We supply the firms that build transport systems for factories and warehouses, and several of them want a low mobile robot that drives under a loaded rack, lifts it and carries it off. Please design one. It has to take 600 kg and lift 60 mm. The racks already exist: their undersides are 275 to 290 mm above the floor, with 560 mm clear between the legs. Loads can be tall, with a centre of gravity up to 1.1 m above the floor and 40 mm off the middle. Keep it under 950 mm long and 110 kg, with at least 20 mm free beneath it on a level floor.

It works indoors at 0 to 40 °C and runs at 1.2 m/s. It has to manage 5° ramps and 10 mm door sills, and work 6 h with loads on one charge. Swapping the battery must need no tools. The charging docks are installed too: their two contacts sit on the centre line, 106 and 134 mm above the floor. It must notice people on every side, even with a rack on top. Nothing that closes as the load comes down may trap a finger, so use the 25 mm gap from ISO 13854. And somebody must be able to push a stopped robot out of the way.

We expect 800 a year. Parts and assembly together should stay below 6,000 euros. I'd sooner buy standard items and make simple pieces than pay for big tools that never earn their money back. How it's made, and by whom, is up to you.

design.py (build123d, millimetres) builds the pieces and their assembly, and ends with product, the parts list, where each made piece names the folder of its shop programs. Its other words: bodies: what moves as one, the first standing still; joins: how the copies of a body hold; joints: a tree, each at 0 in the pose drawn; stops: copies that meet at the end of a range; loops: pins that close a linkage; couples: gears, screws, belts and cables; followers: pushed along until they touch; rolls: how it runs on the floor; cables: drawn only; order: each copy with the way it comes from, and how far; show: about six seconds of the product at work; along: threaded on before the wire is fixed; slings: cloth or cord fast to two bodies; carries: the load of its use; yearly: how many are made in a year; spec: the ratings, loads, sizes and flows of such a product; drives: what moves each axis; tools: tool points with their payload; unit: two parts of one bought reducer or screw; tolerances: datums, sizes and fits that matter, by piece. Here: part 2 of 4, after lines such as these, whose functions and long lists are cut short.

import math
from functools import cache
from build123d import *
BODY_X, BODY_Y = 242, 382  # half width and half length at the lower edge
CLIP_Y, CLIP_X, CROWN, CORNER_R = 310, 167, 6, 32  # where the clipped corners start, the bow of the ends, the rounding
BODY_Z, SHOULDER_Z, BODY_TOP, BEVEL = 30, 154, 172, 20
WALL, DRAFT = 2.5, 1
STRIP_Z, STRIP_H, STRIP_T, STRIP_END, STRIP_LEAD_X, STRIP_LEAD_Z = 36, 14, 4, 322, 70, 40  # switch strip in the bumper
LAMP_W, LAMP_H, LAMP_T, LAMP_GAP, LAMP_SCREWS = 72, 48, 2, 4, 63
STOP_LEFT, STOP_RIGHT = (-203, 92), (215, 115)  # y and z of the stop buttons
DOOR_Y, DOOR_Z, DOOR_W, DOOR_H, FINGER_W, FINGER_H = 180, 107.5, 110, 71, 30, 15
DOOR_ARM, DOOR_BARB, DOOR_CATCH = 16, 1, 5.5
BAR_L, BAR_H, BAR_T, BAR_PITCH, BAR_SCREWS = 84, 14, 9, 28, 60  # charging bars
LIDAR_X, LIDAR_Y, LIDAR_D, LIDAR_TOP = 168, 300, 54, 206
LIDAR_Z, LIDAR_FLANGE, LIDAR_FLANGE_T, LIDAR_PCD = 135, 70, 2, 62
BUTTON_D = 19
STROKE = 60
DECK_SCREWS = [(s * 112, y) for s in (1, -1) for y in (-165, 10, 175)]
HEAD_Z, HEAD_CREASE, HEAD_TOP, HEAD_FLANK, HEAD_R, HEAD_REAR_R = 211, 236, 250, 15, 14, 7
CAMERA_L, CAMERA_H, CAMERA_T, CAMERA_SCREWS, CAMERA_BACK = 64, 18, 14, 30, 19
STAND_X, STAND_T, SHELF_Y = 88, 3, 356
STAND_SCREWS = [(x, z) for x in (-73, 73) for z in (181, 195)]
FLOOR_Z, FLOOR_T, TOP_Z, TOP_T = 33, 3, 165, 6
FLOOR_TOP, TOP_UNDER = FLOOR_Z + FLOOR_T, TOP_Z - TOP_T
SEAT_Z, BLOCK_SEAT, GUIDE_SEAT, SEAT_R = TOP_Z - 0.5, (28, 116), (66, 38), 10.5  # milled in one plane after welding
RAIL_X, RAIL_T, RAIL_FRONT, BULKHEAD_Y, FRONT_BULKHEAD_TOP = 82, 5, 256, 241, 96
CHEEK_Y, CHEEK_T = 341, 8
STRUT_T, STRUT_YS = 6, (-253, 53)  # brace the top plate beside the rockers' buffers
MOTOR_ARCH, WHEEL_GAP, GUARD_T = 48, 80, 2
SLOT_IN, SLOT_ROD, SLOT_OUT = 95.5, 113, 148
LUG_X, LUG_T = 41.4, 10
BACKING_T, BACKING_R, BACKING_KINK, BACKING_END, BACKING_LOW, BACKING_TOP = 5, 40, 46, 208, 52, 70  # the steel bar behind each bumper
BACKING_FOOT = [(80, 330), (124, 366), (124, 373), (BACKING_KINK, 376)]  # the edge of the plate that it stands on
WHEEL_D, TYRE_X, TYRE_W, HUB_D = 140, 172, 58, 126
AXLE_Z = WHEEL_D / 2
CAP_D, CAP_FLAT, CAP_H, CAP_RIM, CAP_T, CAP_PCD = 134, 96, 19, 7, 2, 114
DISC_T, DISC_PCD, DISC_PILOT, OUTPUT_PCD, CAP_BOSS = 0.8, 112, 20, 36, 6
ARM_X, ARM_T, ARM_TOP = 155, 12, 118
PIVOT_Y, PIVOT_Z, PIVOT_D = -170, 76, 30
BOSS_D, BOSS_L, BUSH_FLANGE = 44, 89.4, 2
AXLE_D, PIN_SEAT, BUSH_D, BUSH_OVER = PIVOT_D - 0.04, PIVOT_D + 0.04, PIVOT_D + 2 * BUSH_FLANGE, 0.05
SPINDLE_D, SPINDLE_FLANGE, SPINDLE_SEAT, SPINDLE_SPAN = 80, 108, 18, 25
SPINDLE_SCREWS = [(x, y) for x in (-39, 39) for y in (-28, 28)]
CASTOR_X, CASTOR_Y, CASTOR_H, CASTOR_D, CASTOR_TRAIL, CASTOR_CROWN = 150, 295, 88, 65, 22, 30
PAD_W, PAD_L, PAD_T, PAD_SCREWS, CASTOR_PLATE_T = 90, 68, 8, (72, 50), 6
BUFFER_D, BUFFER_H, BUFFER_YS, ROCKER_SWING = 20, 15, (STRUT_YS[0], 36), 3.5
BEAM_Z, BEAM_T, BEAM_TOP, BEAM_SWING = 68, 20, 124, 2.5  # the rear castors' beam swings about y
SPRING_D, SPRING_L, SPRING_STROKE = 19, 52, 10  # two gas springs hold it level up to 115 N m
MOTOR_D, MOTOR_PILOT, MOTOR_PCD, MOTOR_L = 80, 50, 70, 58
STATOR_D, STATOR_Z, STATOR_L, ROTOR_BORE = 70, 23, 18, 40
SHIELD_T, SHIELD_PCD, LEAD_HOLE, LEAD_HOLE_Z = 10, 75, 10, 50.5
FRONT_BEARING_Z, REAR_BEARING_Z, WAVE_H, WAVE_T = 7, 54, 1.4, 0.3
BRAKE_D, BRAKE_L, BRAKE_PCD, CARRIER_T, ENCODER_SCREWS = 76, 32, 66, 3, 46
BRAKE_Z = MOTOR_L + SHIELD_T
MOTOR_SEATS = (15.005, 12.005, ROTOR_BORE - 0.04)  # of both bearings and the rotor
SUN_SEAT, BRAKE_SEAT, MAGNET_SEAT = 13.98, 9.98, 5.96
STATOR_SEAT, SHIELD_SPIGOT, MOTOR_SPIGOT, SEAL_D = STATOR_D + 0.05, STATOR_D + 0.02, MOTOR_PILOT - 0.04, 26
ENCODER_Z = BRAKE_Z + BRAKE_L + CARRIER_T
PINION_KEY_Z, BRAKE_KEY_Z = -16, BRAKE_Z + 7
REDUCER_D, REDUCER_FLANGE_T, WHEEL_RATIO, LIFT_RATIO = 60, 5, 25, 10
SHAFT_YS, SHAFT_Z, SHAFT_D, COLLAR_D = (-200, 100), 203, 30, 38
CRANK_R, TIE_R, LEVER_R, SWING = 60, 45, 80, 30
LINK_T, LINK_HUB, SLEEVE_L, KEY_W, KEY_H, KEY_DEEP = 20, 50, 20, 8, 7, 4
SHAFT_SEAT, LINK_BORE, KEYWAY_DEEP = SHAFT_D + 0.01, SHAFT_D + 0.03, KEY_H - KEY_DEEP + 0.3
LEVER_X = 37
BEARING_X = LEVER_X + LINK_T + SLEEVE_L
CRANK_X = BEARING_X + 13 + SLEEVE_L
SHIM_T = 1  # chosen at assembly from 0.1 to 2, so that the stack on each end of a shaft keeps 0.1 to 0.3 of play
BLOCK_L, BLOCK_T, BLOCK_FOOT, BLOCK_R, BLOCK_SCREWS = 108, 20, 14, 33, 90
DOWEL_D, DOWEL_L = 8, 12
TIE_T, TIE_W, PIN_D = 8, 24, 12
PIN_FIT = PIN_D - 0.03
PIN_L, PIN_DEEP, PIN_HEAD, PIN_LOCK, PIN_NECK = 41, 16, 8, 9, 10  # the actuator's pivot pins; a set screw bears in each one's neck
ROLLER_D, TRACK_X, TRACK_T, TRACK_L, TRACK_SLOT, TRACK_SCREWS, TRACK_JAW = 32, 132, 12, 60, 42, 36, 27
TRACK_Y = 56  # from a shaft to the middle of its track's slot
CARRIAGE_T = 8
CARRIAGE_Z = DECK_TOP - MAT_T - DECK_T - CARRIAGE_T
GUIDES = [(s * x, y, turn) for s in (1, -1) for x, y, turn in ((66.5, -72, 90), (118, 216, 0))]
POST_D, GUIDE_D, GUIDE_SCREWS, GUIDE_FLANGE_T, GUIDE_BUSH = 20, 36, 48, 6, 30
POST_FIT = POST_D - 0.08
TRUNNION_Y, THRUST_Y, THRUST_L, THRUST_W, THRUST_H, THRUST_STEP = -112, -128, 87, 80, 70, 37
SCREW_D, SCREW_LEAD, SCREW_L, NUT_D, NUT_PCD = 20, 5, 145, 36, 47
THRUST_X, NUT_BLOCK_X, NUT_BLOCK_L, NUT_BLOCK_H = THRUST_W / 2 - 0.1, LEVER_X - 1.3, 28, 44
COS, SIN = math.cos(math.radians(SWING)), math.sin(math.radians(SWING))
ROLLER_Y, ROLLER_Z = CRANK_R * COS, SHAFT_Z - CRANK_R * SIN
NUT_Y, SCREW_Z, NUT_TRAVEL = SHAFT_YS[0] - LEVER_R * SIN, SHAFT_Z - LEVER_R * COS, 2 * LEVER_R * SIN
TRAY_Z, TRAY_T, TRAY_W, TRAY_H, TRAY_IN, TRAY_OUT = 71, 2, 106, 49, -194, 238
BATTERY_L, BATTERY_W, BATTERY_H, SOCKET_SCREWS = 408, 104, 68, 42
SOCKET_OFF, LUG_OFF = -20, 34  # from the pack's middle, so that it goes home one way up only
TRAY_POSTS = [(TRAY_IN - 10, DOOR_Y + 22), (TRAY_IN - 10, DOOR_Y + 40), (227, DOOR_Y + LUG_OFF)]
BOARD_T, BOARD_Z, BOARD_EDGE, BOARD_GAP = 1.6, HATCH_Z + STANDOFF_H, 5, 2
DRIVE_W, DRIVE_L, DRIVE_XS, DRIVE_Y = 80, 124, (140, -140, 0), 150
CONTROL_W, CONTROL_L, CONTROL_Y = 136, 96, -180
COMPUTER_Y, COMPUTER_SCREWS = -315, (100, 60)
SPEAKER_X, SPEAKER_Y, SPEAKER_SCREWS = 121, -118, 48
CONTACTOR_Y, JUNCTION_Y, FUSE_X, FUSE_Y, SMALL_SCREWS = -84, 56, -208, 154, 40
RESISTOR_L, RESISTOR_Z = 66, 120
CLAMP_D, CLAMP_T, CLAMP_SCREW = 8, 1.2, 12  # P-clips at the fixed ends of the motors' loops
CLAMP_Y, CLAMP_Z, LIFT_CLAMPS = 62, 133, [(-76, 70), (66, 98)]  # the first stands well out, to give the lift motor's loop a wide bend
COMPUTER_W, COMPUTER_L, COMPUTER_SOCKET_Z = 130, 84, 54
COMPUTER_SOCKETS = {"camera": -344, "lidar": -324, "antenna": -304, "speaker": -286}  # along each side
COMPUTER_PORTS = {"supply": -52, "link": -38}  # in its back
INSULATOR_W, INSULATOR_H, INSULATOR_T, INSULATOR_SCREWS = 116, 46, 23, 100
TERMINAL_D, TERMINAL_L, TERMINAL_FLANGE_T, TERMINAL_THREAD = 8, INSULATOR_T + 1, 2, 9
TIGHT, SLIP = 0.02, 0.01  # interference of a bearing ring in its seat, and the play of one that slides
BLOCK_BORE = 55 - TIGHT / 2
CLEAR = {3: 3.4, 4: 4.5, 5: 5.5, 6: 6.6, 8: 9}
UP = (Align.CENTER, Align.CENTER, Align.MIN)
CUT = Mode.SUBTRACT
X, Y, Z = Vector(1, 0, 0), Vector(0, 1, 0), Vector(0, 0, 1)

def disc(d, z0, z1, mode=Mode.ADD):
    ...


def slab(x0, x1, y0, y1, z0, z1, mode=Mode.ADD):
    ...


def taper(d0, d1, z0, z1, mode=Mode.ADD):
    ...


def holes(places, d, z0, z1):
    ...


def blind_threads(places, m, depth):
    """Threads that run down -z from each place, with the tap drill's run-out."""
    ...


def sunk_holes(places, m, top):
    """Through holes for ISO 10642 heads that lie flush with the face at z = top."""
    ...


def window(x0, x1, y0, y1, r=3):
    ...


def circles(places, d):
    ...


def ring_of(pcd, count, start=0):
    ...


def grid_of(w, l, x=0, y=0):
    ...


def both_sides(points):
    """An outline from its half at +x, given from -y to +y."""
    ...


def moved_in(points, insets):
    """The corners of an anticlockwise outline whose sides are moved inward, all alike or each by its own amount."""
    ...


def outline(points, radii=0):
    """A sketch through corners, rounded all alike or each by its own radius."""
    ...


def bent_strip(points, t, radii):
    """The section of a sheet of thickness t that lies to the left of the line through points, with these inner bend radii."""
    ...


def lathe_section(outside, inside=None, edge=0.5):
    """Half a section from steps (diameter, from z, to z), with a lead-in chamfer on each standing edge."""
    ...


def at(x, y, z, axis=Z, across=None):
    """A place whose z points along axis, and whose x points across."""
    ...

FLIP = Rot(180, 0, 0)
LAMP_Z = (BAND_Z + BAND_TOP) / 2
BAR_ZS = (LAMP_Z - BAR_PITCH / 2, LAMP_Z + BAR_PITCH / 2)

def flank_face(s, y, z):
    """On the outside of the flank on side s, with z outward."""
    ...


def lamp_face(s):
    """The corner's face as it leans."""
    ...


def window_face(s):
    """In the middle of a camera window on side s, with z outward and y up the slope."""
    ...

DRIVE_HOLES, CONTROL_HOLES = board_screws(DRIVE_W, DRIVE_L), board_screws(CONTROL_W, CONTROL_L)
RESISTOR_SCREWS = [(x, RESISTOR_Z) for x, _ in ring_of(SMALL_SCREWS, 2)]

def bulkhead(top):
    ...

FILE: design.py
def make_rear_bulkhead():
    with BuildPart() as plate:
        extrude(bulkhead(TOP_UNDER), RAIL_T)
        holes(RESISTOR_SCREWS, CLEAR[4], 0, RAIL_T)
        holes([(0, BEAM_Z)], PIVOT_D, 0, RAIL_T)
    return plate.part


def make_rear_cheek():
    x = RAIL_X + RAIL_T + 6
    with BuildPart() as plate:
        with BuildSketch():
            add(outline(both_sides([(x, FLOOR_TOP), (x, TOP_UNDER)])))
            window(-BAR_SCREWS / 2 - 11, BAR_SCREWS / 2 + 11, BAR_ZS[0] - 9, BAR_ZS[1] + 9, 8)  # for the charging terminals
            with Locations((-STRIP_LEAD_X, FLOOR_TOP)):
                SlotOverall(22, 10, rotation=90, mode=CUT)  # for the bumper's lead
            circles([(0, BEAM_Z)], PIVOT_D)
            circles([(-INSULATOR_SCREWS / 2, LAMP_Z), (INSULATOR_SCREWS / 2, LAMP_Z)], 5)
        extrude(amount=CHEEK_T)
    return plate.part


def make_bumper_stay():
    with BuildPart() as stay:
        extrude(outline(both_sides([(RAIL_X + RAIL_T + 12, CHEEK_Y), *BACKING_FOOT[1:]]), 4), RAIL_T)
    return stay.part


BACKING_PLAN = moved_in(both_sides([(BACKING_KINK, 0.5 - BODY_Y), (CLIP_X, CROWN - BODY_Y), (BODY_X, -CLIP_Y), (BODY_X, 0)]), WALL + 1)[:3]


def make_bumper_bar():
    """Stands inside an end cover and runs round both corners to the floor's flanks. It is low where the rockers, the battery and the rear beam's pin pass over it."""
    half, radii = [*BACKING_PLAN, (BACKING_PLAN[2][0], -BACKING_END)], [2 * BACKING_T, BACKING_R, BACKING_R]
    kink, corner = Vector(*half[0]), Vector(*half[1])
    slope = BACKING_TOP - BACKING_LOW
    with BuildPart() as bar:
        extrude(Pos(0, 0, FLOOR_TOP) * bent_strip([*((-x, y) for x, y in reversed(half)), *half], BACKING_T, radii[::-1] + radii), BACKING_TOP - FLOOR_TOP)
        extrude(Plane.YZ * outline([(0, BACKING_LOW), (-BACKING_END - 24, BACKING_LOW), (-BACKING_END - 24 - slope, BACKING_TOP), (0, BACKING_TOP)]), BODY_X, both=True, mode=CUT)
        extrude(Plane.XZ * outline(both_sides([(16, BACKING_LOW), (26, BACKING_TOP)]), [5, 0, 0, 5]), BODY_Y, mode=CUT)
        along = (corner - kink).normalized()
        with BuildSketch(Plane(kink + along * (STRIP_LEAD_X - kink.X) + Z * FLOOR_TOP, x_dir=Z, z_dir=Z.cross(along))):
            SlotOverall(20, 8)  # for the bumper's lead
        extrude(amount=BACKING_T, mode=CUT)
    return bar.part


def make_buffer_strut():
    """Drawn in x and z: ties the top plate down to a rail and the floor beside a rocker's buffer. The end switch and the motor's cable pass over its knee."""
    rail, tip = RAIL_X + RAIL_T, ARM_X - 6
    with BuildPart() as strut:
        extrude(outline([(rail, FLOOR_TOP), (rail + 6, FLOOR_TOP), (rail + 14, 75), (tip, 120), (tip, TOP_UNDER), (122, TOP_UNDER), (114, 122), (rail, 96)], [0, 0, 20, 12, 0, 0, 12, 0]), STRUT_T)
    return strut.part


def make_splash_guard():
    """Drawn in x and z: closes the wheel's well toward the boards and the fuses."""
    inner, outer = ARM_X - 10, BODY_X - 6
    with BuildPart() as guard:
        extrude(outline([(inner, FLOOR_TOP), (outer, FLOOR_TOP), (outer, TOP_UNDER - 7), (outer - 7, TOP_UNDER), (inner, TOP_UNDER)]), GUARD_T)
    return guard.part


def make_trunnion_lug():
    with BuildPart() as lug:
        with BuildSketch():
            add(outline([(-106, FLOOR_TOP), (-66, FLOOR_TOP), (-66, TOP_UNDER), (TRUNNION_Y - 18, TOP_UNDER), (TRUNNION_Y - 18, 115), (-106, 85)], [0, 0, 0, 0, 12, 12]))
            circles([(TRUNNION_Y, SCREW_Z)], PIN_D + 2)
        extrude(amount=LUG_T)
    return lug.part


def make_shroud_post():
    with BuildPart() as post:
        with BuildSketch():
            add(outline(both_sides([(STAND_X, TOP_Z), (STAND_X, HEAD_Z - 4)]), [0, 6, 6, 0]))
            circles(STAND_SCREWS, 5)
        extrude(amount=TOP_T)
    return post.part


def make_battery_tray():
    """A channel along x; z = 0 is its underside. The upright tab carries the battery's socket."""
    half, r = TRAY_W / 2 + TRAY_T, TRAY_T
    with BuildPart() as tray:
        extrude(Plane.YZ.offset(TRAY_IN + 10) * bent_strip([(-half, TRAY_H), (-half, 0), (half, 0), (half, TRAY_H)], TRAY_T, [r, r]), TRAY_OUT - TRAY_IN - 10)
        slab(TRAY_IN + 2 * r, TRAY_IN + 10, -48, 48, 0, TRAY_T)
        slab(TRAY_POSTS[0][0] - 9, TRAY_IN + 10, SOCKET_OFF + 31, 48, 0, TRAY_T)
        extrude(Plane.XZ.offset(-SOCKET_OFF) * bent_strip([(TRAY_IN, 55), (TRAY_IN, 0), (TRAY_IN + 10, 0)], TRAY_T, [r]), 28, both=True)
        slab(TRAY_OUT - 12, TRAY_OUT, -FINGER_W / 2, FINGER_W / 2, 0, TRAY_T, CUT)  # room for a finger behind the door's edge
        holes([(x, y - DOOR_Y) for x, y in TRAY_POSTS], CLEAR[5], 0, TRAY_T)
        with BuildSketch(Plane.YZ.offset(TRAY_IN)):
            with Locations((SOCKET_OFF, TRAY_T + BATTERY_H / 2)):
                RectangleRounded(29, 15, 2)
                with GridLocations(SOCKET_SCREWS, 0, 2, 1):
                    Circle(CLEAR[3] / 2)
        extrude(amount=TRAY_T, mode=CUT)
        with BuildSketch(Plane.XZ):  # catches of the door
            with Locations((TRAY_OUT - DOOR_ARM + DOOR_CATCH - 3.8, DOOR_Z - TRAY_Z)):
                RectangleRounded(7, 13.6, 0.5)
        extrude(amount=half, both=True, mode=CUT)
    return tray.part


# ======== Suspension

PAD_TOP = CASTOR_H + PAD_T
ROCKER_END = RAIL_X + RAIL_T + 2 * BUSH_FLANGE + BOSS_L + 0.4  # where the circlip holds a rocker on its axle


def horn(y):
    """The top of the horn that meets the buffer at y at the end of the rocker's swing."""
    swing = math.radians(ROCKER_SWING)
    top = PIVOT_Z + (TOP_UNDER - BUFFER_H - PIVOT_Z) * math.cos(swing) - (abs(y - PIVOT_Y) + BUFFER_D / 2) * math.sin(swing)
    return [(y + 36, ARM_TOP), (y + 18, top), (y - 13, top), (y - 17, ARM_TOP)]  # steep in front, to pass under the lidar


def make_rocker_arm():
    """Drawn in y and z: the drive at one end, the front castor's pad at the other, the pivot between them."""
    low, belly, tip = BODY_Z + 2, PIVOT_Z - 30, -CASTOR_Y - 32
    points = [(54, low), *horn(BUFFER_YS[1])[1:], *horn(BUFFER_YS[0]), (tip, PAD_TOP + 10), (tip, PAD_TOP), (10 + PAD_L / 2 - CASTOR_Y, PAD_TOP), (PIVOT_Y - 24, belly), (-80, belly), (-56, low)]
    with BuildPart() as arm:
        with BuildSketch():
            add(outline(points, [10, 4, 4, 10, 10, 4, 4, 10, 4, 0, 0, 30, 20, 20]))
            circles([(PIVOT_Y, PIVOT_Z)], BOSS_D + 0.3)
            with Locations((0, AXLE_Z)):
                Circle(MOTOR_PILOT / 2, mode=CUT)
                circles(ring_of(MOTOR_PCD, 4, 45), CLEAR[5])
                circles(SPINDLE_SCREWS, CLEAR[6])
        extrude(amount=ARM_T)
    return arm.part


def make_rear_beam():
    """Drawn in x and z. It swings on a pin between the rear bulkhead and the cheek, so that both rear castors carry on an uneven floor."""
    tip, pad, low, high = CASTOR_X + 32, CASTOR_X - PAD_W / 2, BODY_Z + 2, BEAM_Z + BOSS_D / 2 + 16
    half = [(22, low), (pad, CASTOR_H), (pad, PAD_TOP), (tip, PAD_TOP), (tip, PAD_TOP + 12), (pad + 30, BEAM_TOP), (RAIL_X - 12, BEAM_TOP), (22, high)]
    radii = [20, 0, 0, 0, 4, 20, 20, 20]
    with BuildPart() as beam:
        with BuildSketch():
            add(outline(both_sides(half), radii + radii[::-1]))
            circles([(0, BEAM_Z)], BOSS_D + 0.3)
        extrude(amount=BEAM_T)
    return beam.part


def make_pivot_boss():
    with BuildPart() as boss:
        revolve(lathe_section([(BOSS_D, 0, BOSS_L)], [(BUSH_D, 0, BOSS_L)], 1), Axis.Z)
    return boss.part


def make_castor_pad():
    with BuildPart() as pad:
        with BuildSketch():
            RectangleRounded(PAD_W, PAD_L, 9)
            circles(grid_of(*PAD_SCREWS), 8)
        extrude(amount=PAD_T)
    return pad.part


def clipped_shaft(half, d, collar=0, seat=0):
    """A shaft about z = 0 with a DIN 471 groove outside half at each end, and either a collar of that half length or a press seat of that length at its upper end."""
    steps = [(d, collar, half), (28.6, half, half + 1.6), (d, half + 1.6, half + 4.5)]
    middle = [(COLLAR_D, -collar, collar)] if collar else [(d, -half, half - seat), (PIN_SEAT, half - seat, half)] if seat else [(d, -half, half)]
    steps = steps[not collar:]
    return lathe_section([*((size, -b, -a) for size, a, b in reversed(steps)), *middle, *steps])


def make_rocker_axle():
    with BuildPart() as axle:
        revolve(clipped_shaft(ROCKER_END, AXLE_D), Axis.Z)
    return axle.part


BEAM_PIN_Y, BEAM_PIN_END = (CHEEK_Y + CHEEK_T + BULKHEAD_Y) / 2, (CHEEK_Y + CHEEK_T - BULKHEAD_Y) / 2 + 0.2


def make_beam_pin():
    """Pressed into the cheek, so that the beam's bushes turn on it and it stands still."""
    with BuildPart() as pin:
        revolve(clipped_shaft(BEAM_PIN_END, AXLE_D, seat=CHEEK_T), Axis.Z)
    return pin.part


# ======== Wheel: z runs outward from the rocker arm's outer face

HUB_Z = TYRE_X - ARM_X - ARM_T
DISC_Z = HUB_Z + TYRE_W
CLIP_Z = SPINDLE_SEAT + SPINDLE_SPAN + 10
SPINDLE_FIT, HUB_BORE = SPINDLE_D - 2 * SLIP, 100 - 1.5 * TIGHT  # the standing inner rings slide on, the turning outer rings are pressed in with retaining compound


def make_spindle():
    """Hollow, round the reducer, whose flange centres it."""
    seat, end = SPINDLE_FIT, CLIP_Z + 8.6
    outside = [(SPINDLE_FLANGE, 0, SPINDLE_SEAT - 2), (85, SPINDLE_SEAT - 2, SPINDLE_SEAT), (seat, SPINDLE_SEAT, CLIP_Z), (76.5, CLIP_Z, CLIP_Z + 2.65), (seat, CLIP_Z + 2.65, end)]
    with BuildPart() as spindle:
        revolve(lathe_section(outside, [(MOTOR_D, 0, 11), (REDUCER_D + 8, 11, end)], 0.4), Axis.Z)
        holes(SPINDLE_SCREWS, 6, 0, SPINDLE_SEAT)
    return spindle.part


def make_bearing_spacer():
    """Between the inner rings; its collar centres it in the hub until the spindle is through."""
    length = SPINDLE_SPAN - 10
    with BuildPart() as spacer:
        revolve(lathe_section([(85, 0, 2), (93, 2, length - 2), (85, length - 2, length)], [(SPINDLE_D + 0.3, 0, length)], 0.4), Axis.Z)
    return spacer.part


def make_wheel_hub():
    seat, bore = SPINDLE_SEAT + 10, HUB_BORE
    inside = [(SPINDLE_FLANGE + 2, HUB_Z, SPINDLE_SEAT - 1), (bore, SPINDLE_SEAT - 1, seat), (95, seat, CLIP_Z - 10), (bore, CLIP_Z - 10, DISC_Z)]
    with BuildPart() as hub:
        revolve(lathe_section([(HUB_D, HUB_Z, DISC_Z)], inside), Axis.Z)
        blind_threads([(x, y, DISC_Z) for x, y in ring_of(DISC_PCD, 6, 30)], 5, 12)
        blind_threads([(x, y, DISC_Z) for x, y in ring_of(CAP_PCD, 6)], 3, 7)
    return hub.part


def make_tyre():
    r, inner, z0, z1 = WHEEL_D / 2, HUB_D / 2, HUB_Z + 1, DISC_Z - 1
    with BuildPart() as tyre:
        revolve(Plane.XZ * outline([(inner, z0), (r - 0.6, z0), (r, (z0 + z1) / 2), (r - 0.6, z1), (inner, z1)], [0, 3, 0, 3, 0]), Axis.Z)
    return tyre.part


def make_drive_disc():
    """A flex plate: it carries the torque, and its spokes take up what the hub's face and the reducer's flange differ in level."""
    with BuildPart() as plate:
        with BuildSketch():
            Circle(HUB_D / 2)
            Circle(DISC_PILOT / 2 + 0.25, mode=CUT)
            circles([*ring_of(DISC_PCD, 6, 30), *ring_of(OUTPUT_PCD, 6)], CLEAR[5])
            circles(ring_of(CAP_PCD, 6), CLEAR[3])
            circles(ring_of(76, 6), 22)
        extrude(amount=DISC_T)
    return plate.part


def cap_section(wall):
    r, flat = CAP_D / 2 - wall, CAP_FLAT / 2 - 0.3 * wall
    low = -1 if wall else 0
    return Plane.XZ * outline([(0, low), (r, low), (r - 0.3, CAP_RIM - 0.55 * wall), (flat, CAP_H - wall), (0, CAP_H - wall)], [0, 0, 5 - wall, 8 - wall, 0])


def make_wheel_cap():
    with BuildPart() as inside:
        revolve(cap_section(CAP_T), Axis.Z)
        with Locations(*ring_of(CAP_PCD, 6)):
            taper(9.4, 10.4, 0, CAP_H, CUT)
    with BuildPart() as cap:
        revolve(cap_section(0), Axis.Z)
        add(inside.part, mode=CUT)
        with Locations(*ring_of(CAP_PCD, 6)):
            taper(6.2, 6.8, CAP_BOSS, CAP_H, CUT)
            disc(CLEAR[3], 0, CAP_BOSS, CUT)
    return cap.part


# ======== Motor

def keyseat(z, d, w, length, deep):
    """A seat for a DIN 6885 key on the +y side of a shaft along z."""
    with Locations(at(0, d / 2 - deep, z, Y, Z)):
        slab((w - length) / 2, (length - w) / 2, -w / 2, w / 2, 0, d, CUT)
        holes([((w - length) / 2, 0), ((length - w) / 2, 0)], w, 0, d)


def keyway(d, w, deep, z0, z1):
    """A bore with its keyway toward +y."""
    disc(d, z0, z1, CUT)
    slab(-w / 2, w / 2, 0, d / 2 + deep, z0, z1, CUT)


def make_motor_housing():
    inside = [(SEAL_D, -4, FRONT_BEARING_Z), (32 + SLIP, FRONT_BEARING_Z, FRONT_BEARING_Z + 9), (STATOR_D - 2, FRONT_BEARING_Z + 9, STATOR_Z), (STATOR_SEAT, STATOR_Z, MOTOR_L)]
    with BuildPart() as housing:
        revolve(lathe_section([(MOTOR_SPIGOT, -4, 0), (MOTOR_D, 0, MOTOR_L)], inside, 0.3), Axis.Z)
        blind_threads([Pos(x, y, 0) * FLIP for x, y in ring_of(MOTOR_PCD, 4, 45)], 5, 10)
        blind_threads([(x, y, MOTOR_L) for x, y in ring_of(SHIELD_PCD, 6)], 3, 7)
        holes([at(0, 0, LEAD_HOLE_Z, -Y)], LEAD_HOLE, 0, MOTOR_D)
    return housing.part


def make_motor_shaft():
    rotor = STATOR_Z - 2
    steps = [(SUN_SEAT, -24, -6), (MOTOR_SEATS[0], -6, FRONT_BEARING_Z + 9), (19, FRONT_BEARING_Z + 9, rotor - 2), (44, rotor - 2, rotor), (MOTOR_SEATS[2], rotor, rotor + STATOR_L + 4), (16, rotor + STATOR_L + 4, REAR_BEARING_Z),
             (MOTOR_SEATS[1], REAR_BEARING_Z, BRAKE_Z - 1), (BRAKE_SEAT, BRAKE_Z - 1, BRAKE_Z + 15), (9, BRAKE_Z + 15, ENCODER_Z - 2), (MAGNET_SEAT, ENCODER_Z - 2, ENCODER_Z + 6)]
    with BuildPart() as shaft:
        revolve(lathe_section(steps, edge=0.3), Axis.Z)
        keyseat(PINION_KEY_Z, 14, 5, 12, 3)
        keyseat(BRAKE_KEY_Z, 10, 3, 10, 1.8)
    return shaft.part


def make_end_shield():
    """The rear bearing slides in it, pressed forward by a wave washer; its back is the brake's friction face."""
    floor = REAR_BEARING_Z + 8 + WAVE_H
    with BuildPart() as shield:
        revolve(lathe_section([(38, REAR_BEARING_Z, MOTOR_L - 3), (SHIELD_SPIGOT, MOTOR_L - 3, MOTOR_L), (MOTOR_D, MOTOR_L, BRAKE_Z)], [(28 + SLIP, REAR_BEARING_Z, floor), (21, floor, BRAKE_Z)], 0.3), Axis.Z)
        holes(ring_of(SHIELD_PCD, 6), 3.2, MOTOR_L, BRAKE_Z)
        blind_threads([(x, y, BRAKE_Z) for x, y in ring_of(BRAKE_PCD, 3, 90)], 4, 6)
    return shield.part


def make_encoder_carrier():
    with BuildPart() as plate:
        with BuildSketch():
            Circle(BRAKE_D / 2)
            Circle(8, mode=CUT)
            circles(ring_of(BRAKE_PCD, 3, 90), CLEAR[4])
            circles(ring_of(ENCODER_SCREWS, 2), 3)
        extrude(amount=CARRIER_T)
    return plate.part


# ======== Lift

def cross_shaft(collar, seats):
    """Each lever and crank sits on two opposite keys."""
    with BuildPart() as shaft:
        revolve(clipped_shaft(CRANK_X + LINK_T + SHIM_T + 0.2, SHAFT_SEAT, collar), Axis.Z)
        for z in seats:
            for s in (1, -1):
                with PolarLocations(0, 2):
                    keyseat(s * (z + LINK_T / 2), SHAFT_D, KEY_W, LINK_T + KEY_W, KEY_DEEP)
    return shaft.part


def make_front_shaft():
    return cross_shaft(LEVER_X, (LEVER_X, CRANK_X))

def make_rear_shaft():
    return cross_shaft(BEARING_X, (CRANK_X,))


def make_spacer_sleeve():
    with BuildPart() as sleeve:
        revolve(lathe_section([(36, 0, SLEEVE_L)], [(SHAFT_D + 0.2, 0, SLEEVE_L)]), Axis.Z)
    return sleeve.part


def link_arm(length, end):
    """An arm from a hub at the origin along +x, to a round end of that diameter."""
    slant = (LINK_HUB - end) / 2 / length
    with BuildSketch() as arm:
        Circle(LINK_HUB / 2)
        with Locations((length, 0)):
            Circle(end / 2)
        edge = [(x + d / 2 * slant, d / 2 * math.sqrt(1 - slant**2)) for x, d in ((0, LINK_HUB), (length, end))]
        add(outline([*edge, *((x, -y) for x, y in reversed(edge))]))
    return arm.sketch


def link_bore():
    disc(LINK_BORE, 0, LINK_T, CUT)
    taper(LINK_BORE, LINK_BORE + 1, LINK_T - 0.5, LINK_T, CUT)
    slab(-LINK_BORE / 2 - KEYWAY_DEEP, LINK_BORE / 2 + KEYWAY_DEEP, -KEY_W / 2, KEY_W / 2, 0, LINK_T, CUT)


def make_crank():
    """A bell crank: the roller's arm along +y, the tie rod's along +x."""
    with BuildPart() as crank:
        with BuildSketch() as sketch:
            add(link_arm(CRANK_R, 30), rotation=90)
            add(link_arm(TIE_R, 28))
            fillet(sketch.vertices().sort_by_distance((20, 20, 0))[0], 10)
        extrude(amount=LINK_T)
        link_bore()
        holes([(0, CRANK_R), (TIE_R, 0)], PIN_D, 0, LINK_T)
    return crank.part


def make_lever():
    with BuildPart() as lever:
        with BuildSketch():
            add(link_arm(LEVER_R, 32))
        extrude(amount=LINK_T)
        link_bore()
        holes([(LEVER_R, 0)], PIN_D + 2, 0, LINK_T)
    return lever.part


def make_tie_rod():
    span = SHAFT_YS[1] - SHAFT_YS[0]
    with BuildPart() as rod:
        with BuildSketch():
            SlotCenterToCenter(span, TIE_W + 2)
            circles([(-span / 2, 0), (span / 2, 0)], PIN_D + 2)
        extrude(amount=TIE_T)
    return rod.part


TIE_GRIP = LINK_T + TIE_T + 1.3


def make_tie_pin():
    d = PIN_FIT
    with BuildPart() as pin:
        revolve(lathe_section([(17, -2, 0), (d, 0, TIE_GRIP), (11.5, TIE_GRIP, TIE_GRIP + 1.1), (d, TIE_GRIP + 1.1, TIE_GRIP + 3)], edge=0.3), Axis.Z)
    return pin.part


def make_pivot_pin():
    """z = 0 is its tip."""
    d, neck = PIN_FIT, PIN_DEEP - PIN_LOCK
    with BuildPart() as pin:
        revolve(lathe_section([(d, 0, neck - 2.6), (PIN_NECK, neck - 2.6, neck + 2.6), (d, neck + 2.6, PIN_L), (17, PIN_L, PIN_L + PIN_HEAD)], edge=0.3), Axis.Z)
    return pin.part


DOWEL_SLOT = (DOWEL_D + 2, DOWEL_D + 0.04, TOP_UNDER + DOWEL_L - SEAT_Z + 0.5)  # length along the shaft, width, depth


def make_bearing_block():
    """z = 0 is its inner face, where the 6006 bearing goes in. A dowel in the slot under it takes the tie rods' thrust."""
    foot = SEAT_Z - SHAFT_Z
    with BuildPart() as block:
        with BuildSketch():
            add(outline(both_sides([(BLOCK_L / 2, foot), (BLOCK_L / 2, foot + BLOCK_FOOT), (BLOCK_R, foot + BLOCK_FOOT), (BLOCK_R, 0)]), [0, 2, 5.5, 0, 0, 5.5, 2, 0]))
            Circle(BLOCK_R)
        extrude(amount=BLOCK_T)
        disc(BLOCK_BORE, 0, BLOCK_T - 5, CUT)
        taper(BLOCK_BORE + 1, BLOCK_BORE, 0, 0.5, CUT)
        disc(48, 0, BLOCK_T, CUT)
        holes([at(s * BLOCK_SCREWS / 2, foot, BLOCK_T / 2, Y) for s in (1, -1)], CLEAR[6], 0, BLOCK_FOOT)
        with BuildSketch(Plane(at(0, foot, BLOCK_T / 2, Y, Z))):
            SlotOverall(*DOWEL_SLOT[:2])
        extrude(amount=DOWEL_SLOT[2], mode=CUT)
    return block.part


def make_track():
    """Hangs under the lift frame; the origin is the middle of the roller's slot."""
    top = CARRIAGE_Z - ROLLER_Z
    with BuildPart() as track:
        with BuildSketch():
            add(outline(both_sides([(TRACK_L / 2, -TRACK_JAW), (TRACK_L / 2, top)]), [18, 0, 0, 18]))
            with Locations((0, -0.1)):
                SlotOverall(TRACK_SLOT, ROLLER_D + 0.2, mode=CUT)
        extrude(amount=TRACK_T)
        blind_threads([at(s * TRACK_SCREWS / 2, top, TRACK_T / 2, Y) for s in (1, -1)], 6, 12)
    return track.part


TRACK_HOLES = [(s * (TRACK_X + TRACK_T / 2), y + TRACK_Y + k * TRACK_SCREWS / 2) for y in SHAFT_YS for s in (1, -1) for k in (-1, 1)]


def make_lift_frame():
    with BuildPart() as frame:
        with BuildSketch():
            add(outline(both_sides([(SLOT_OUT, -182), (SLOT_OUT, 236)]), 16))
            window(-96, 96, -146, GUIDES[0][1] - 19, 12)
            window(-96, 96, GUIDES[0][1] + 19, 196, 20)
            x, y, _ = GUIDES[1]
            for s in (1, -1):  # the rear guides' screws are tightened last, through a hole and a notch
                circles([(s * (x - GUIDE_SCREWS / 2), y)], 10)
                window(s * (x + GUIDE_SCREWS / 2 - 5), s * 2 * x, y - 5, y + 5, 4.5)
            circles(DECK_SCREWS, 8)
        extrude(amount=CARRIAGE_T)
        sunk_holes(TRACK_HOLES, 6, CARRIAGE_T)
        sunk_holes([(x, y) for x, y, _ in GUIDES], 8, CARRIAGE_T)
    return frame.part


GUIDE_H = CARRIAGE_Z - SEAT_Z
POST_L = GUIDE_BUSH + STROKE


def make_guide_housing():
    """The lift frame rests on its top; the post's collar meets the step in its bore at full stroke."""
    flange = GUIDE_SCREWS + 14
    with BuildPart() as housing:
        revolve(lathe_section([(flange, 0, GUIDE_FLANGE_T), (GUIDE_D - 1, GUIDE_FLANGE_T, GUIDE_H)], [(28, 0, GUIDE_H - GUIDE_BUSH), (POST_D + 3, GUIDE_H - GUIDE_BUSH, GUIDE_H)]), Axis.Z)
        slab(-flange, flange, -GUIDE_D / 2, GUIDE_D / 2, 0, GUIDE_H, Mode.INTERSECT)
        holes(ring_of(GUIDE_SCREWS, 2), CLEAR[6], 0, GUIDE_FLANGE_T)
    return housing.part


def make_guide_post():
    with BuildPart() as post:
        revolve(lathe_section([(26.5, -POST_L - 4, -POST_L), (POST_FIT, -POST_L, 0)]), Axis.Z)
        blind_threads([(0, 0, 0)], 8, 16)
    return post.part


def make_thrust_housing():
    """z runs back from its front face: the screw's bearings, then the reducer. It hangs on two trunnions."""
    screws = ring_of(MOTOR_PCD, 4, 45)
    with BuildPart() as housing:
        with BuildSketch():
            RectangleRounded(2 * THRUST_X, THRUST_H, 6)
        extrude(amount=THRUST_L)
        for d, z in ((29, 0), (35 - TIGHT, 5), (REDUCER_D, THRUST_STEP)):
            disc(d, z, THRUST_L, CUT)
        taper(REDUCER_D, REDUCER_D + 1, THRUST_L - 0.5, THRUST_L, CUT)
        holes(screws, CLEAR[5], 0, THRUST_L)
        holes(screws, 10, 0, THRUST_STEP - 2)
        holes([at(s * THRUST_X, 0, TRUNNION_Y - THRUST_Y, s * X) for s in (1, -1)], PIN_D, 0, -PIN_DEEP - 1)
        holes(ring_of(2 * (THRUST_X - PIN_LOCK), 2), 5, 0, TRUNNION_Y - THRUST_Y)
    return housing.part


def make_nut_block():
    """Carries the ball nut between the two levers; z = 0 is the face under the nut's flange."""
    with BuildPart() as block:
        with BuildSketch():
            RectangleRounded(2 * NUT_BLOCK_X, NUT_BLOCK_H, 3)
            Circle(NUT_D / 2, mode=CUT)
        extrude(amount=NUT_BLOCK_L)
        taper(NUT_D + 1, NUT_D, 0, 0.5, CUT)
        holes([at(0, 0, NUT_BLOCK_L / 2, X)], PIN_D, -NUT_BLOCK_X, NUT_BLOCK_X)
        holes(ring_of(2 * (NUT_BLOCK_X - PIN_LOCK), 2), 5, NUT_BLOCK_L / 2, NUT_BLOCK_L)
        blind_threads([Pos(x, y, 0) * FLIP for x, y in ring_of(NUT_PCD, 4, 45)], 6, 12)
    return block.part


# ======== Circuit boards

def bare_board(w, l, screws, d):
    with BuildPart() as board:
        with BuildSketch():
            RectangleRounded(w, l, 3)
            circles(screws, d)
        extrude(amount=BOARD_T)
    return board.part


def make_drive_board():
    return bare_board(DRIVE_W, DRIVE_L, DRIVE_HOLES, 3.2)


def make_controller_board():
    return bare_board(CONTROL_W, CONTROL_L, CONTROL_HOLES, 3.2)


def make_lamp_board():
    return bare_board(LAMP_W, LAMP_H, ring_of(LAMP_SCREWS, 2), 2.7)


# ======== Bought parts

def hex_socket(af, z0, z1):
    extrude(Pos(0, 0, z0) * outline(ring_of(af / math.cos(math.pi / 6), 6)), z1 - z0, mode=CUT)


@cache
def make_cap_screw(m, length):
    with BuildPart() as screw:  # ISO 4762
        disc({3: 5.5, 4: 7, 5: 8.5, 6: 10, 8: 13}[m], 0, m)
        disc(m, 0, -length)
        hex_socket({3: 2.5, 4: 3, 5: 4, 6: 5, 8: 6}[m], m / 2, m)
    return screw.part


@cache
def make_button_screw(m, length):
    head, high = 1.9 * m, 0.55 * m
    with BuildPart() as screw:  # ISO 7380
        with BuildSketch(Plane.XZ):
            with BuildLine():
                Polyline((0.4 * m, high), (0, high), (0, -length), (m / 2, -length), (m / 2, 0), (head / 2, 0), (head / 2, 0.15 * high))
                RadiusArc((head / 2, 0.15 * high), (0.4 * m, high), -1.1 * m)
            make_face()
        revolve(axis=Axis.Z)
        hex_socket({3: 2, 4: 2.5, 5: 3, 6: 4}[m], 0.15 * m, high)
    return screw.part


def make_hex_bolt():
    with BuildPart() as bolt:  # ISO 4017, M6 x 12
        extrude(outline(ring_of(10 / math.cos(math.pi / 6), 6)), 4)
        taper(24, 10, 0, 4, Mode.INTERSECT)
        disc(6, 0, -12)
    return bolt.part


def make_low_head_screw():
    with BuildPart() as screw:  # M5 x 8; the upper shroud passes over its head
        disc(9, 0, 1.5)
        disc(5, 0, -8)
        hex_socket(3, -1, 1.5)
    return screw.part


@cache
def make_sunk_screw(m, length):
    with BuildPart() as screw:  # ISO 10642
        taper(m, 2.24 * m, -0.62 * m, 0)
        disc(m, 0, -length)
        hex_socket({3: 2, 4: 2.5, 6: 4, 8: 5}[m], -0.4 * m, 0)
    return screw.part


@cache
def make_tapping_screw(d, length):
    with BuildPart() as screw:
        disc(1.9 * d, 0, 0.5 * d)
        taper(1.9 * d, 1.25 * d, 0.5 * d, 0.83 * d)
        disc(d, 0, 0.8 * d - length)
        taper(0.2 * d, d, -length, 0.8 * d - length)
        for w, l in ((0.5, 0.1), (0.1, 0.5)):
            slab(-w * d, w * d, -l * d, l * d, 0.4 * d, d, CUT)
    return screw.part


def make_set_screw():
    with BuildPart() as screw:  # ISO 4026, M5 x 8
        disc(5, -7.4, 0)
        taper(3.8, 5, -8, -7.4)
        hex_socket(2.5, -3, 0)
    return screw.part


def make_dowel():
    with BuildPart() as pin:  # ISO 2338
        disc(DOWEL_D, 0, DOWEL_L)
        chamfer(pin.edges().filter_by(GeomType.CIRCLE), 0.8)
    return pin.part


def make_thumb_screw():
    with BuildPart() as screw:
        disc(10, 0, 6)
        disc(18, 6, 11)
        holes(ring_of(19, 16), 2, 6, 11)
        disc(5, 0, -12)
    return screw.part


@cache
def make_ring(bore, outside, z0, z1):
    """Plain bushes, seals, spacers and the rings of bearings."""
    with BuildPart() as ring:
        disc(outside, z0, z1)
        disc(bore, z0, z1, CUT)
    return ring.part


def make_inner_ring(bore, outside, width):
    return make_ring(bore, bore + 0.32 * (outside - bore), 0, width)


@cache
def make_outer_ring(bore, outside, width):
    """With its balls and the two seals, which lie just below the faces."""
    with BuildPart() as ring:
        disc(outside, 0, width)
        disc(bore + 0.32 * (outside - bore) + 0.1, 0, width, CUT)
        for z in (0, width - 0.3):
            disc(bore + 0.7 * (outside - bore), z, z + 0.3, CUT)
    return ring.part


@cache
def make_flanged_bush(bore, wall, flange, length, over=0):
    with BuildPart() as bush:
        disc(flange, 0, wall)
        disc(bore + 2 * wall + over, 0, wall - length)
        disc(bore, wall, wall - length, CUT)
    return bush.part


@cache
def make_circlip(groove, t, back, lug):
    with BuildPart() as clip:  # DIN 471
        with BuildSketch():
            with Locations((0, 0.25 * back)):
                Circle(groove / 2 + 0.75 * back)
            with Locations((0, -groove / 2 - lug / 2 + 0.5)):
                RectangleRounded(2.8 * lug, lug + 1, lug / 3)
                Rectangle(0.8 * lug, 3 * lug, mode=CUT)
            circles([(s * 0.9 * lug, -groove / 2 - lug / 2 + 0.2) for s in (1, -1)], 0.38 * lug)
            Circle(groove / 2, mode=CUT)
        extrude(amount=t)
    return clip.part


@cache
def make_key(w, h, length, square=False):
    """DIN 6885, lying along z with its underside on y = 0."""
    with BuildPart() as key:
        with BuildSketch(Plane.ZX):
            Rectangle(length, w) if square else SlotOverall(length, w)
        extrude(amount=h)
    return key.part


@cache
def make_hex_nut(m, af, high):
    with BuildPart() as nut:
        extrude(outline(ring_of(af / math.cos(math.pi / 6), 6)), high)
        disc(m, 0, high, CUT)
    return nut.part


def make_grommet(d, t):
    lip = d + round(d / 9)
    with BuildPart() as grommet:
        revolve(lathe_section([(lip, -1.5, 0), (d, 0, t), (lip, t, t + 1.5)], [(d - 4, -1.5, t + 1.5)], 0), Axis.Z)
    return grommet.part


def make_lead_sleeve():
    with BuildPart() as sleeve:
        revolve(lathe_section([(LEAD_HOLE, (STATOR_D - MOTOR_D) / 2, 0), (LEAD_HOLE + 3, 0, 1.5)], [(CLAMP_D + 0.1, (STATOR_D - MOTOR_D) / 2, 1.5)], 0), Axis.Z)
    return sleeve.part


def make_cable_clip():
    """Stuck down at z = 0; the cable runs along y."""
    with BuildPart() as clip:
        slab(-5, 5, -10, 10, 0, 1.1)
        with Locations(at(0, 0, 5.5, Y)):
            disc(10.6, -2.5, 2.5)
            disc(8.6, -2.5, 2.5, CUT)
    return clip.part


def make_p_clip():
    """Screwed down at z = 0; the cable runs along y."""
    r, end = CLAMP_D / 2 + CLAMP_T, CLAMP_SCREW + 5
    with BuildPart() as clip:
        with Locations(at(0, 0, r, Y)):
            disc(2 * r, -5, 5)
        slab(0, end, -5, 5, 0, 2 * CLAMP_T)
        holes([at(0, 0, r, Y)], CLAMP_D, -5, 5)
        holes([(CLAMP_SCREW, 0)], 4.4, 0, r)
        fillet(clip.edges().filter_by(Axis.Z).group_by(Axis.X)[-1], 4)
    return clip.part


def make_wave_washer():
    def wave(d):
        return Edge.make_spline([(x, y, (WAVE_H - WAVE_T) / 2 * (1 + math.cos(3 * math.atan2(y, x)))) for x, y in ring_of(d, 36)], periodic=True)

    with BuildPart() as washer:
        extrude(Face.make_surface_from_curves(wave(23), wave(27.6)), WAVE_T, dir=Z)
    return washer.part


def make_buffer():
    with BuildPart() as buffer:
        disc(BUFFER_D, -BUFFER_H, 0)
        disc(6, 0, TOP_T - 0.5)
    return buffer.part


def make_spring_body():
    """Hangs from z = 0."""
    with BuildPart() as body:
        disc(SPRING_D, 0, -SPRING_L)
        disc(8.1, -SPRING_L, 4 - SPRING_L, CUT)
        disc(12.1, 4 - SPRING_L, 8 + SPRING_STROKE - SPRING_L, CUT)
        disc(6, 0, -8, CUT)
    return body.part


def make_spring_rod():
    with BuildPart() as rod:
        disc(8, PAD_TOP - TOP_UNDER, 4 - SPRING_L)
        chamfer(rod.edges().sort_by(Axis.Z)[0], 1)
        disc(12, 4 - SPRING_L, 8 - SPRING_L)
    return rod.part


def make_ring_terminal():
    """Its lead leaves along +x."""
    with BuildPart() as terminal:
        disc(9.5, 0, 1)
        slab(0, 9, -2.4, 2.4, 0, 1)
        disc(4.3, 0, 1, CUT)
        with Locations(at(0, 0, 2.8, X)):
            disc(6.7, 8.3, 21.8)
            disc(5.6, 14, 21.8, CUT)
    return terminal.part


def make_stator():
    with BuildPart() as stack:
        disc(STATOR_D, 0, STATOR_L)
        disc(51, 0, STATOR_L, CUT)
        with PolarLocations(25.5, 18):
            slab(-1.2, 1.2, -0.6, 0.6, 0, STATOR_L, CUT)
    return stack.part


def make_windings():
    with BuildPart() as windings:
        for z in (-5, STATOR_L):
            disc(STATOR_D - 4, z, z + 5)
            disc(53.6, z, z + 5, CUT)
        with PolarLocations(30, 18):
            for z in (-5, STATOR_L + 1.5):
                slab(-4, 4, -0.5, 0.5, z, z + 3.5, CUT)
    return windings.part


def make_rotor():
    with BuildPart() as rotor:
        disc(49.8, -2, STATOR_L + 2)
        disc(ROTOR_BORE, -2, STATOR_L + 2, CUT)
        with PolarLocations(24.9, 20):
            slab(-2.7, 2.7, -0.25, 0.25, -2, STATOR_L + 2, CUT)
    return rotor.part


def make_brake_body():
    """Coil body and armature plate on three sleeves, drawn released."""
    with BuildPart() as body:
        disc(BRAKE_D - 1, 5.7, 9.65)
        disc(BRAKE_D, 9.65, BRAKE_L)
        with Locations(*ring_of(BRAKE_PCD, 3, 90)):
            disc(7, 0, 6)
            disc(4.3, 0, BRAKE_L, CUT)
        disc(19, 0, BRAKE_L, CUT)
        disc(48, BRAKE_L - 0.8, BRAKE_L, CUT)
    return body.part


def make_dust_ring():
    """Stretched over the brake's air gap, from the end shield to the coil body."""
    shield, body = MOTOR_D / 2, BRAKE_D / 2
    inside = [(shield, -4), (shield, -1), (shield + 0.4, 0), (shield + 0.4, 4), (body, 10), (body, 14)]
    with BuildPart() as ring:
        revolve(Plane.XZ * outline(inside + [(r + 1, z) for r, z in reversed(inside)]), Axis.Z)
    return ring.part


def make_brake_disc():
    with BuildPart() as rotor:
        disc(57, 0.1, 5.6)
        disc(18, 0.1, 14)
        keyway(10, 3, 1.4, 0, 14)
    return rotor.part


def make_encoder():
    with BuildPart() as case:
        with BuildSketch():
            SlotCenterToCenter(ENCODER_SCREWS, 8)
            circles(ring_of(ENCODER_SCREWS, 2), 3.2)
        extrude(amount=3)
        disc(38, 0, 12)
        slab(-7, 7, 0, 22, 3, 10)  # keyed socket
        disc(14, -1, 9, CUT)
    return case.part


def make_encoder_magnet():
    with BuildPart() as hub:
        disc(12, -2, 8)
        disc(6, -2, 6, CUT)
    return hub.part


def reducer_flange():
    disc(MOTOR_D - 0.04, 0, REDUCER_FLANGE_T)
    holes(ring_of(MOTOR_PCD, 4, 45), CLEAR[5], 0, REDUCER_FLANGE_T)


def make_wheel_reducer():
    with BuildPart() as case:
        reducer_flange()
        disc(MOTOR_SPIGOT, -4, 0)
        disc(REDUCER_D, 0, DISC_Z - 5)
        disc(20, -4, DISC_Z, CUT)
        disc(24.2, -3, DISC_Z, CUT)
        disc(48.2, 30, DISC_Z, CUT)
    return case.part


def make_wheel_sun():
    with BuildPart() as sun:
        disc(24, -2.9, 29.6)
        keyway(14, 5, 2.3, -3, 14)
    return sun.part


def make_wheel_output():
    with BuildPart() as carrier:
        disc(48, 30.1, DISC_Z)
        disc(DISC_PILOT - 0.04, DISC_Z, DISC_Z + 4)
        holes(ring_of(OUTPUT_PCD, 6), 5, DISC_Z - 11, DISC_Z)
    return carrier.part


LIFT_REDUCER_L = THRUST_L - THRUST_STEP + REDUCER_FLANGE_T


def make_lift_reducer():
    """z runs forward from the motor's face; its nose backs the thrust bearings' outer rings."""
    with BuildPart() as case:
        reducer_flange()
        disc(REDUCER_D - 0.04, 0, LIFT_REDUCER_L - 0.5)
        disc(34.8, 0, LIFT_REDUCER_L + 9.7)
        disc(MOTOR_PILOT, 0, 4.3, CUT)
        disc(20, 0, LIFT_REDUCER_L, CUT)
        disc(24.2, 6.9, LIFT_REDUCER_L, CUT)
        disc(30.2, 30, LIFT_REDUCER_L + 10, CUT)
    return case.part


def make_lift_sun():
    with BuildPart() as sun:
        disc(24, 7, 29.6)
        keyway(14, 5, 2.3, 7, 26)
    return sun.part


def make_lift_output():
    with BuildPart() as carrier:
        disc(30, 30.1, LIFT_REDUCER_L - 0.5)
        keyway(12, 4, 1.8, 33, LIFT_REDUCER_L)
    return carrier.part


def make_ball_screw():
    """z = 0 is the shoulder at its bearings; the thread runs to -z."""
    with BuildPart() as screw:
        revolve(lathe_section([(SCREW_D, -SCREW_L, 0), (15, 0, 32), (11.98, 32, 52)]), Axis.Z)
        keyseat(42.5, 12, 4, 16, 2.5)
    return screw.part


def make_ball_nut():
    with BuildPart() as nut:
        with BuildSketch():
            Circle(29)
            Rectangle(60, NUT_BLOCK_H, mode=Mode.INTERSECT)
            circles(ring_of(NUT_PCD, 4, 45), CLEAR[6])
        extrude(amount=-10)
        disc(NUT_D - 0.04, 0, 40)
        disc(SCREW_D, -10, 40, CUT)
    return nut.part


def make_roller_stud():
    with BuildPart() as stud:
        disc(PIN_D, 0, -19)
        disc(21, 0, 1)
        disc(16, 1, 15)
        disc(21, 14, 15)
        hex_socket(6, 10, 15)
    return stud.part


def make_castor_plate():
    with BuildPart() as plate:
        with BuildSketch():
            RectangleRounded(PAD_W, PAD_L, 9)
            circles(grid_of(*PAD_SCREWS), CLEAR[8])
        extrude(amount=-CASTOR_PLATE_T)
        disc(62, -CASTOR_PLATE_T, -12)
        disc(20, -12, -17)
    return plate.part


def make_castor_fork():
    axle = CASTOR_D / 2 - CASTOR_H
    with BuildPart() as fork:
        disc(66, -12.1, -20)
        disc(20.2, -12, -17.1, CUT)
        extrude(Plane.YZ * outline([(-22, -20), (30, -20), (CASTOR_TRAIL + 14, axle - 13), (CASTOR_TRAIL - 10, axle - 13)], [0, 0, 8, 8]), 4.5, both=True)
        holes([at(0, CASTOR_TRAIL, axle, X)], 12.1, -5, 5)
    return fork.part


def make_castor_wheels():
    """The treads are crowned, so that they swivel easily under load."""
    inner, outer = 5, 29
    with BuildSketch() as section:
        add(outline([(0, 0), (6, 0), (6, inner), (CASTOR_D, inner), (CASTOR_D, outer), (22, outer), (20, outer - 3), (9, outer - 3), (9, outer), (0, outer)]))
        with Locations((CASTOR_D / 2 - CASTOR_CROWN, (inner + outer) / 2)):
            Circle(CASTOR_CROWN, mode=Mode.INTERSECT)
        fillet([corner for corner in section.vertices() if corner.X > 25 and corner.Y != (inner + outer) / 2], 5)
    with BuildPart() as wheels:
        revolve(Plane.XZ * section.sketch, Axis.Z)
        mirror(about=Plane.XY)
    return wheels.part


def make_lidar():
    """z = 0 is the underside of its flange, which lies on the frame's top plate: it lifts out upward."""
    r, top, low = LIDAR_D / 2, LIDAR_TOP - TOP_Z, LIDAR_Z - TOP_Z
    with BuildPart() as lidar:
        revolve(Plane.XZ * outline([(0, low), (r, low), (r, top - 17), (r - 2, top - 16), (r - 3, top), (0, top)], [0, 2, 0, 0, 3, 0]), Axis.Z)
        disc(LIDAR_FLANGE, 0, LIDAR_FLANGE_T)
        holes(ring_of(LIDAR_PCD, 4), CLEAR[3], 0, LIDAR_FLANGE_T)
    return lidar.part


def make_depth_camera():
    with BuildPart() as camera:
        with BuildSketch():
            RectangleRounded(CAMERA_L, CAMERA_H, 5)
        extrude(amount=CAMERA_T)
        holes([(x, 0) for x in (-22, -6, 22)], 8, CAMERA_T - 1, CAMERA_T)
        holes(ring_of(CAMERA_SCREWS, 2), 3, 0, 6)
    return camera.part


def make_stop_body():
    with BuildPart() as body:
        disc(20, 0, 5)
        disc(16, 0, -10)
        slab(-7.5, 7.5, -2.5, 2.5, -10, -22)
        disc(15.5, -10, -20)
        with GridLocations(8, 6, 2, 2):
            slab(-1.4, 1.4, -0.25, 0.25, -20, -26)  # solder tabs of the two contacts
        disc(13.4, 0, 5, CUT)
    return body.part


def make_stop_head():
    with BuildPart() as head:
        revolve(Plane.XZ * outline([(0, 4), (6.6, 4), (6.6, 13), (15, 13), (15, 26), (0, 27.5)], [0, 0, 0, 1.5, 2.5, 0]), Axis.Z)
        holes(ring_of(32, 12), 3.4, 13, 28)  # flutes to twist it free by
    return head.part


def make_power_switch():
    with BuildPart() as body:
        taper(22, 19, 0, 1.5)
        disc(BUTTON_D, 0, -18)
        disc(15, -18, -28)
        disc(14.1, -3, 1.5, CUT)
        disc(6.1, -8, 0, CUT)
        disc(10.1, -8, -6, CUT)
    return body.part


def make_power_button():
    with BuildPart() as button:
        disc(14, -1, 2)
        chamfer(button.edges().sort_by(Axis.Z)[-1], 0.4)
        disc(6, -6, 0)
        disc(10, -8, -6)
    return button.part


def make_proximity_switch():
    with BuildPart() as switch:
        disc(18, 0, 32)
        disc(6, 32, 35)
    return switch.part


def make_battery():
    """Lies along x from its socket end; the lug beside the handle takes the thumb screw."""
    lug = TRAY_POSTS[2][0] - TRAY_IN - TRAY_T
    with BuildPart() as pack:
        with BuildSketch(Plane.YZ):
            with Locations((0, BATTERY_H / 2)):
                RectangleRounded(BATTERY_W, BATTERY_H, 4)
        extrude(amount=BATTERY_L)
        chamfer(pack.edges().group_by(Axis.X)[0], 2)
        with Locations((0, SOCKET_OFF, BATTERY_H / 2)):
            slab(0, 10, -14.2, 14.2, -7.2, 7.2, CUT)
            slab(0, 2.2, -27, 27, -7.2, 7.2, CUT)
        slab(BATTERY_L, lug + 8, LUG_OFF - 10, LUG_OFF + 10, 0, 2)
        holes([(lug, LUG_OFF)], CLEAR[5], 0, 2)
        for s in (1, -1):
            slab(BATTERY_L, BATTERY_L + 20, s * 24, s * 30, 48, 56)
        slab(BATTERY_L + 17, BATTERY_L + 20.5, -30, 30, 48, 56)
    return pack.part


def make_battery_socket():
    with BuildPart() as socket:
        slab(-26, 26, -10, 10, 0, 4)
        slab(-14, 14, -7, 7, -TRAY_T - 10, 18)
        holes(ring_of(SOCKET_SCREWS, 2), 3, 0, 4)
    return socket.part


def cased(w, l, h, r, screws):
    """A bought case that stands on z = 0, with M4 inserts in its base."""
    with BuildPart() as case:
        with BuildSketch():
            RectangleRounded(w, l, r)
        extrude(amount=h)
        holes(screws, 4, 0, 7)
    return case.part


def make_computer():
    with BuildPart() as computer:
        add(cased(COMPUTER_W, COMPUTER_L, 44, 5, grid_of(*COMPUTER_SCREWS)))
        with GridLocations(8, 0, 15, 1):
            slab(-2.5, 2.5, -42, 42, 34, 44, CUT)  # cooling fins
        sides = [(s * COMPUTER_W / 2, y - COMPUTER_Y) for s in (1, -1) for y in COMPUTER_SOCKETS.values()]
        with Locations(*sides, *((x, COMPUTER_L / 2) for x in COMPUTER_PORTS.values())):
            slab(-5, 5, -5, 5, COMPUTER_SOCKET_Z - FLOOR_TOP - 5, COMPUTER_SOCKET_Z - FLOOR_TOP + 5, CUT)  # sockets
    return computer.part


def make_loudspeaker():
    with BuildPart() as speaker:
        add(cased(60, 60, 30, 6, grid_of(SPEAKER_SCREWS, SPEAKER_SCREWS)))
        taper(48, 16, 0, 8, CUT)
    return speaker.part


def make_contactor():
    with BuildPart() as contactor:
        add(cased(56, 40, 10, 6, ring_of(SMALL_SCREWS, 2)))
        disc(38, 10, 38)
        with GridLocations(20, 0, 2, 1):
            disc(6, 38, 46)  # main studs
    return contactor.part


def make_fuse_holder():
    """Its lid covers both fuses and their studs; the leads come in through it."""
    with BuildPart() as holder:
        add(cased(56, 26, 16, 4, ring_of(SMALL_SCREWS, 2)))
        with BuildSketch(Plane.XY.offset(16)):
            RectangleRounded(54, 24, 3)
        extrude(amount=14)
        holes(ring_of(32, 2), 7.4, 24, 30)
        holes([(0, -8)], 3, 24, 30)
    return holder.part


def make_braking_resistor():
    with BuildPart() as resistor:
        add(cased(RESISTOR_L, 46, 24, 2, ring_of(SMALL_SCREWS, 2)))
        with GridLocations(0, 6, 1, 7):
            slab(-RESISTOR_L / 2, RESISTOR_L / 2, -1.5, 1.5, 19, 24, CUT)  # cooling fins
    return resistor.part


def make_junction_block():
    with BuildPart() as block:
        add(cased(56, 28, 26, 2, ring_of(SMALL_SCREWS, 2)))
        slab(-28, 28, -0.5, 0.5, 12, 26, CUT)  # between the two poles
    return block.part


def make_flat_pad(w, l, t):
    with BuildPart() as pad:
        Box(w, l, t, align=UP)
    return pad.part


# ======== Places

SIDES = (1, -1)  # left, right
ENDS = (Location(), Rot(0, 0, 180))  # front, rear
LIFT_MOTOR_Y = THRUST_Y + THRUST_L + REDUCER_FLANGE_T
MOTORS = [*(at(s * ARM_X, 0, AXLE_Z, -s * X, s * Z) for s in SIDES), at(0, LIFT_MOTOR_Y, SCREW_Z, Y, Z)]
PLUGS = [motor * Rot(0, 0, turn) for motor, turn in zip(MOTORS, (180, 180, 0))]  # the encoders' and brakes' leads leave toward +y of these
WHEELS = [at(s * (ARM_X + ARM_T), 0, AXLE_Z, s * X, s * Y) for s in SIDES]
CASTOR_PLACES = [(s * CASTOR_X, y) for y in (-CASTOR_Y, CASTOR_Y) for s in SIDES]
CASTOR_TURNS = (0, 180, 0, 180)
CASTORS = [Location((x, y, CASTOR_H), (0, 0, turn)) for (x, y), turn in zip(CASTOR_PLACES, CASTOR_TURNS)]
BOSSES = [at(s * (RAIL_X + RAIL_T + BUSH_FLANGE + 0.1), PIVOT_Y, PIVOT_Z, s * X) for s in SIDES]
BOSSES += [at(0, BULKHEAD_Y + RAIL_T + BUSH_FLANGE + 0.2, BEAM_Z, Y)]
PIVOT, BEAM_PIN = at(0, PIVOT_Y, PIVOT_Z, X), at(0, BEAM_PIN_Y, BEAM_Z, Y)
SHAFTS = [at(0, y, SHAFT_Z, X, Vector(0, -COS, SIN)) for y in SHAFT_YS]
THRUST = at(0, THRUST_Y, SCREW_Z, Y)
NUT = at(0, NUT_Y - NUT_BLOCK_L / 2, SCREW_Z, Y)
GUIDE_PLACES = [Location((x, y, SEAT_Z), (0, 0, turn)) for x, y, turn in GUIDES]
LAMPS = [end * lamp_face(s) * Pos(0, 0, -WALL) for end in ENDS for s in SIDES]
WELLS = [flank_face(s, *place) * Pos(0, 0, -WALL) * Rot(-DRAFT, 0, 0) for s, place in zip(SIDES, (STOP_LEFT, STOP_RIGHT))]
CAMERAS = [window_face(s) * Pos(0, 0, -CAMERA_BACK) for s in SIDES]
RESISTOR = at(0, BULKHEAD_Y + RAIL_T, RESISTOR_Z, Y)
SOCKET = at(TRAY_IN, DOOR_Y + SOCKET_OFF, TRAY_Z + TRAY_T + BATTERY_H / 2, -X)
INSULATOR = at(0, CHEEK_Y + CHEEK_T, LAMP_Z, Y)
BAR_Y = CHEEK_Y + CHEEK_T + INSULATOR_T + TERMINAL_FLANGE_T
RING_TERMINALS = [at(BAR_SCREWS / 2, BAR_Y - TERMINAL_FLANGE_T - TERMINAL_L, z, -Y, -X) for z in BAR_ZS]
POWER_BUTTON, RELEASE_BUTTON = (end * Pos(LIDAR_X, -LIDAR_Y, BODY_TOP) for end in ENDS)
PIVOT_PINS = [at(s * x, y, SCREW_Z, s * X) for x, y in ((THRUST_X, TRUNNION_Y), (NUT_BLOCK_X, NUT_Y)) for s in SIDES]
PIN_LOCKS = [at(s * (x - PIN_LOCK), y, SCREW_Z, way) for x, y, way in ((THRUST_X, TRUNNION_Y, -Y), (NUT_BLOCK_X, NUT_Y, Y)) for s in SIDES]
CLAMPS = [*(at(s * (RAIL_X + RAIL_T), CLAMP_Y, CLAMP_Z, s * X, Z) for s in SIDES), *(at(s * RAIL_X, CLAMP_Y, CLAMP_Z, -s * X, -Z) for s in SIDES),
          *(at(x, y, TOP_UNDER, -Z, -math.copysign(1, x) * X) for x, y in LIFT_CLAMPS)]

CLIP_SEATS = {
    "Floor plate-1": [at(130, -224, FLOOR_TOP, Z, Y), at(-140, 224, FLOOR_TOP, Z, Y), at(-62, 132, FLOOR_TOP, Z, X), at(-54, 155, FLOOR_TOP, Z, X)],
    "Side rail-1": [at(RAIL_X + RAIL_T, -130, 112, X, Z)],
    "Side rail-2": [at(-RAIL_X - RAIL_T, 162, 56, -X, Z), at(-RAIL_X - RAIL_T, -178, 110, -X, Z), at(-RAIL_X - RAIL_T, 256, 104, -X, Y)],
    "Splash guard-1": [at(158, WHEEL_GAP + GUARD_T, 124, Y, Z)],
    "Splash guard-2": [at(-157, WHEEL_GAP + GUARD_T, 104, Y, Z), at(-158, WHEEL_GAP + GUARD_T, 118, Y, Z), at(-158, WHEEL_GAP + GUARD_T, 134, Y, Z)],
    "Top plate-1": [at(-160, 252, TOP_UNDER, -Z, Y), at(-160, 266, TOP_UNDER, -Z, Y), at(178, -190, TOP_UNDER, -Z, X), at(-178, -190, TOP_UNDER, -Z, X)],
}
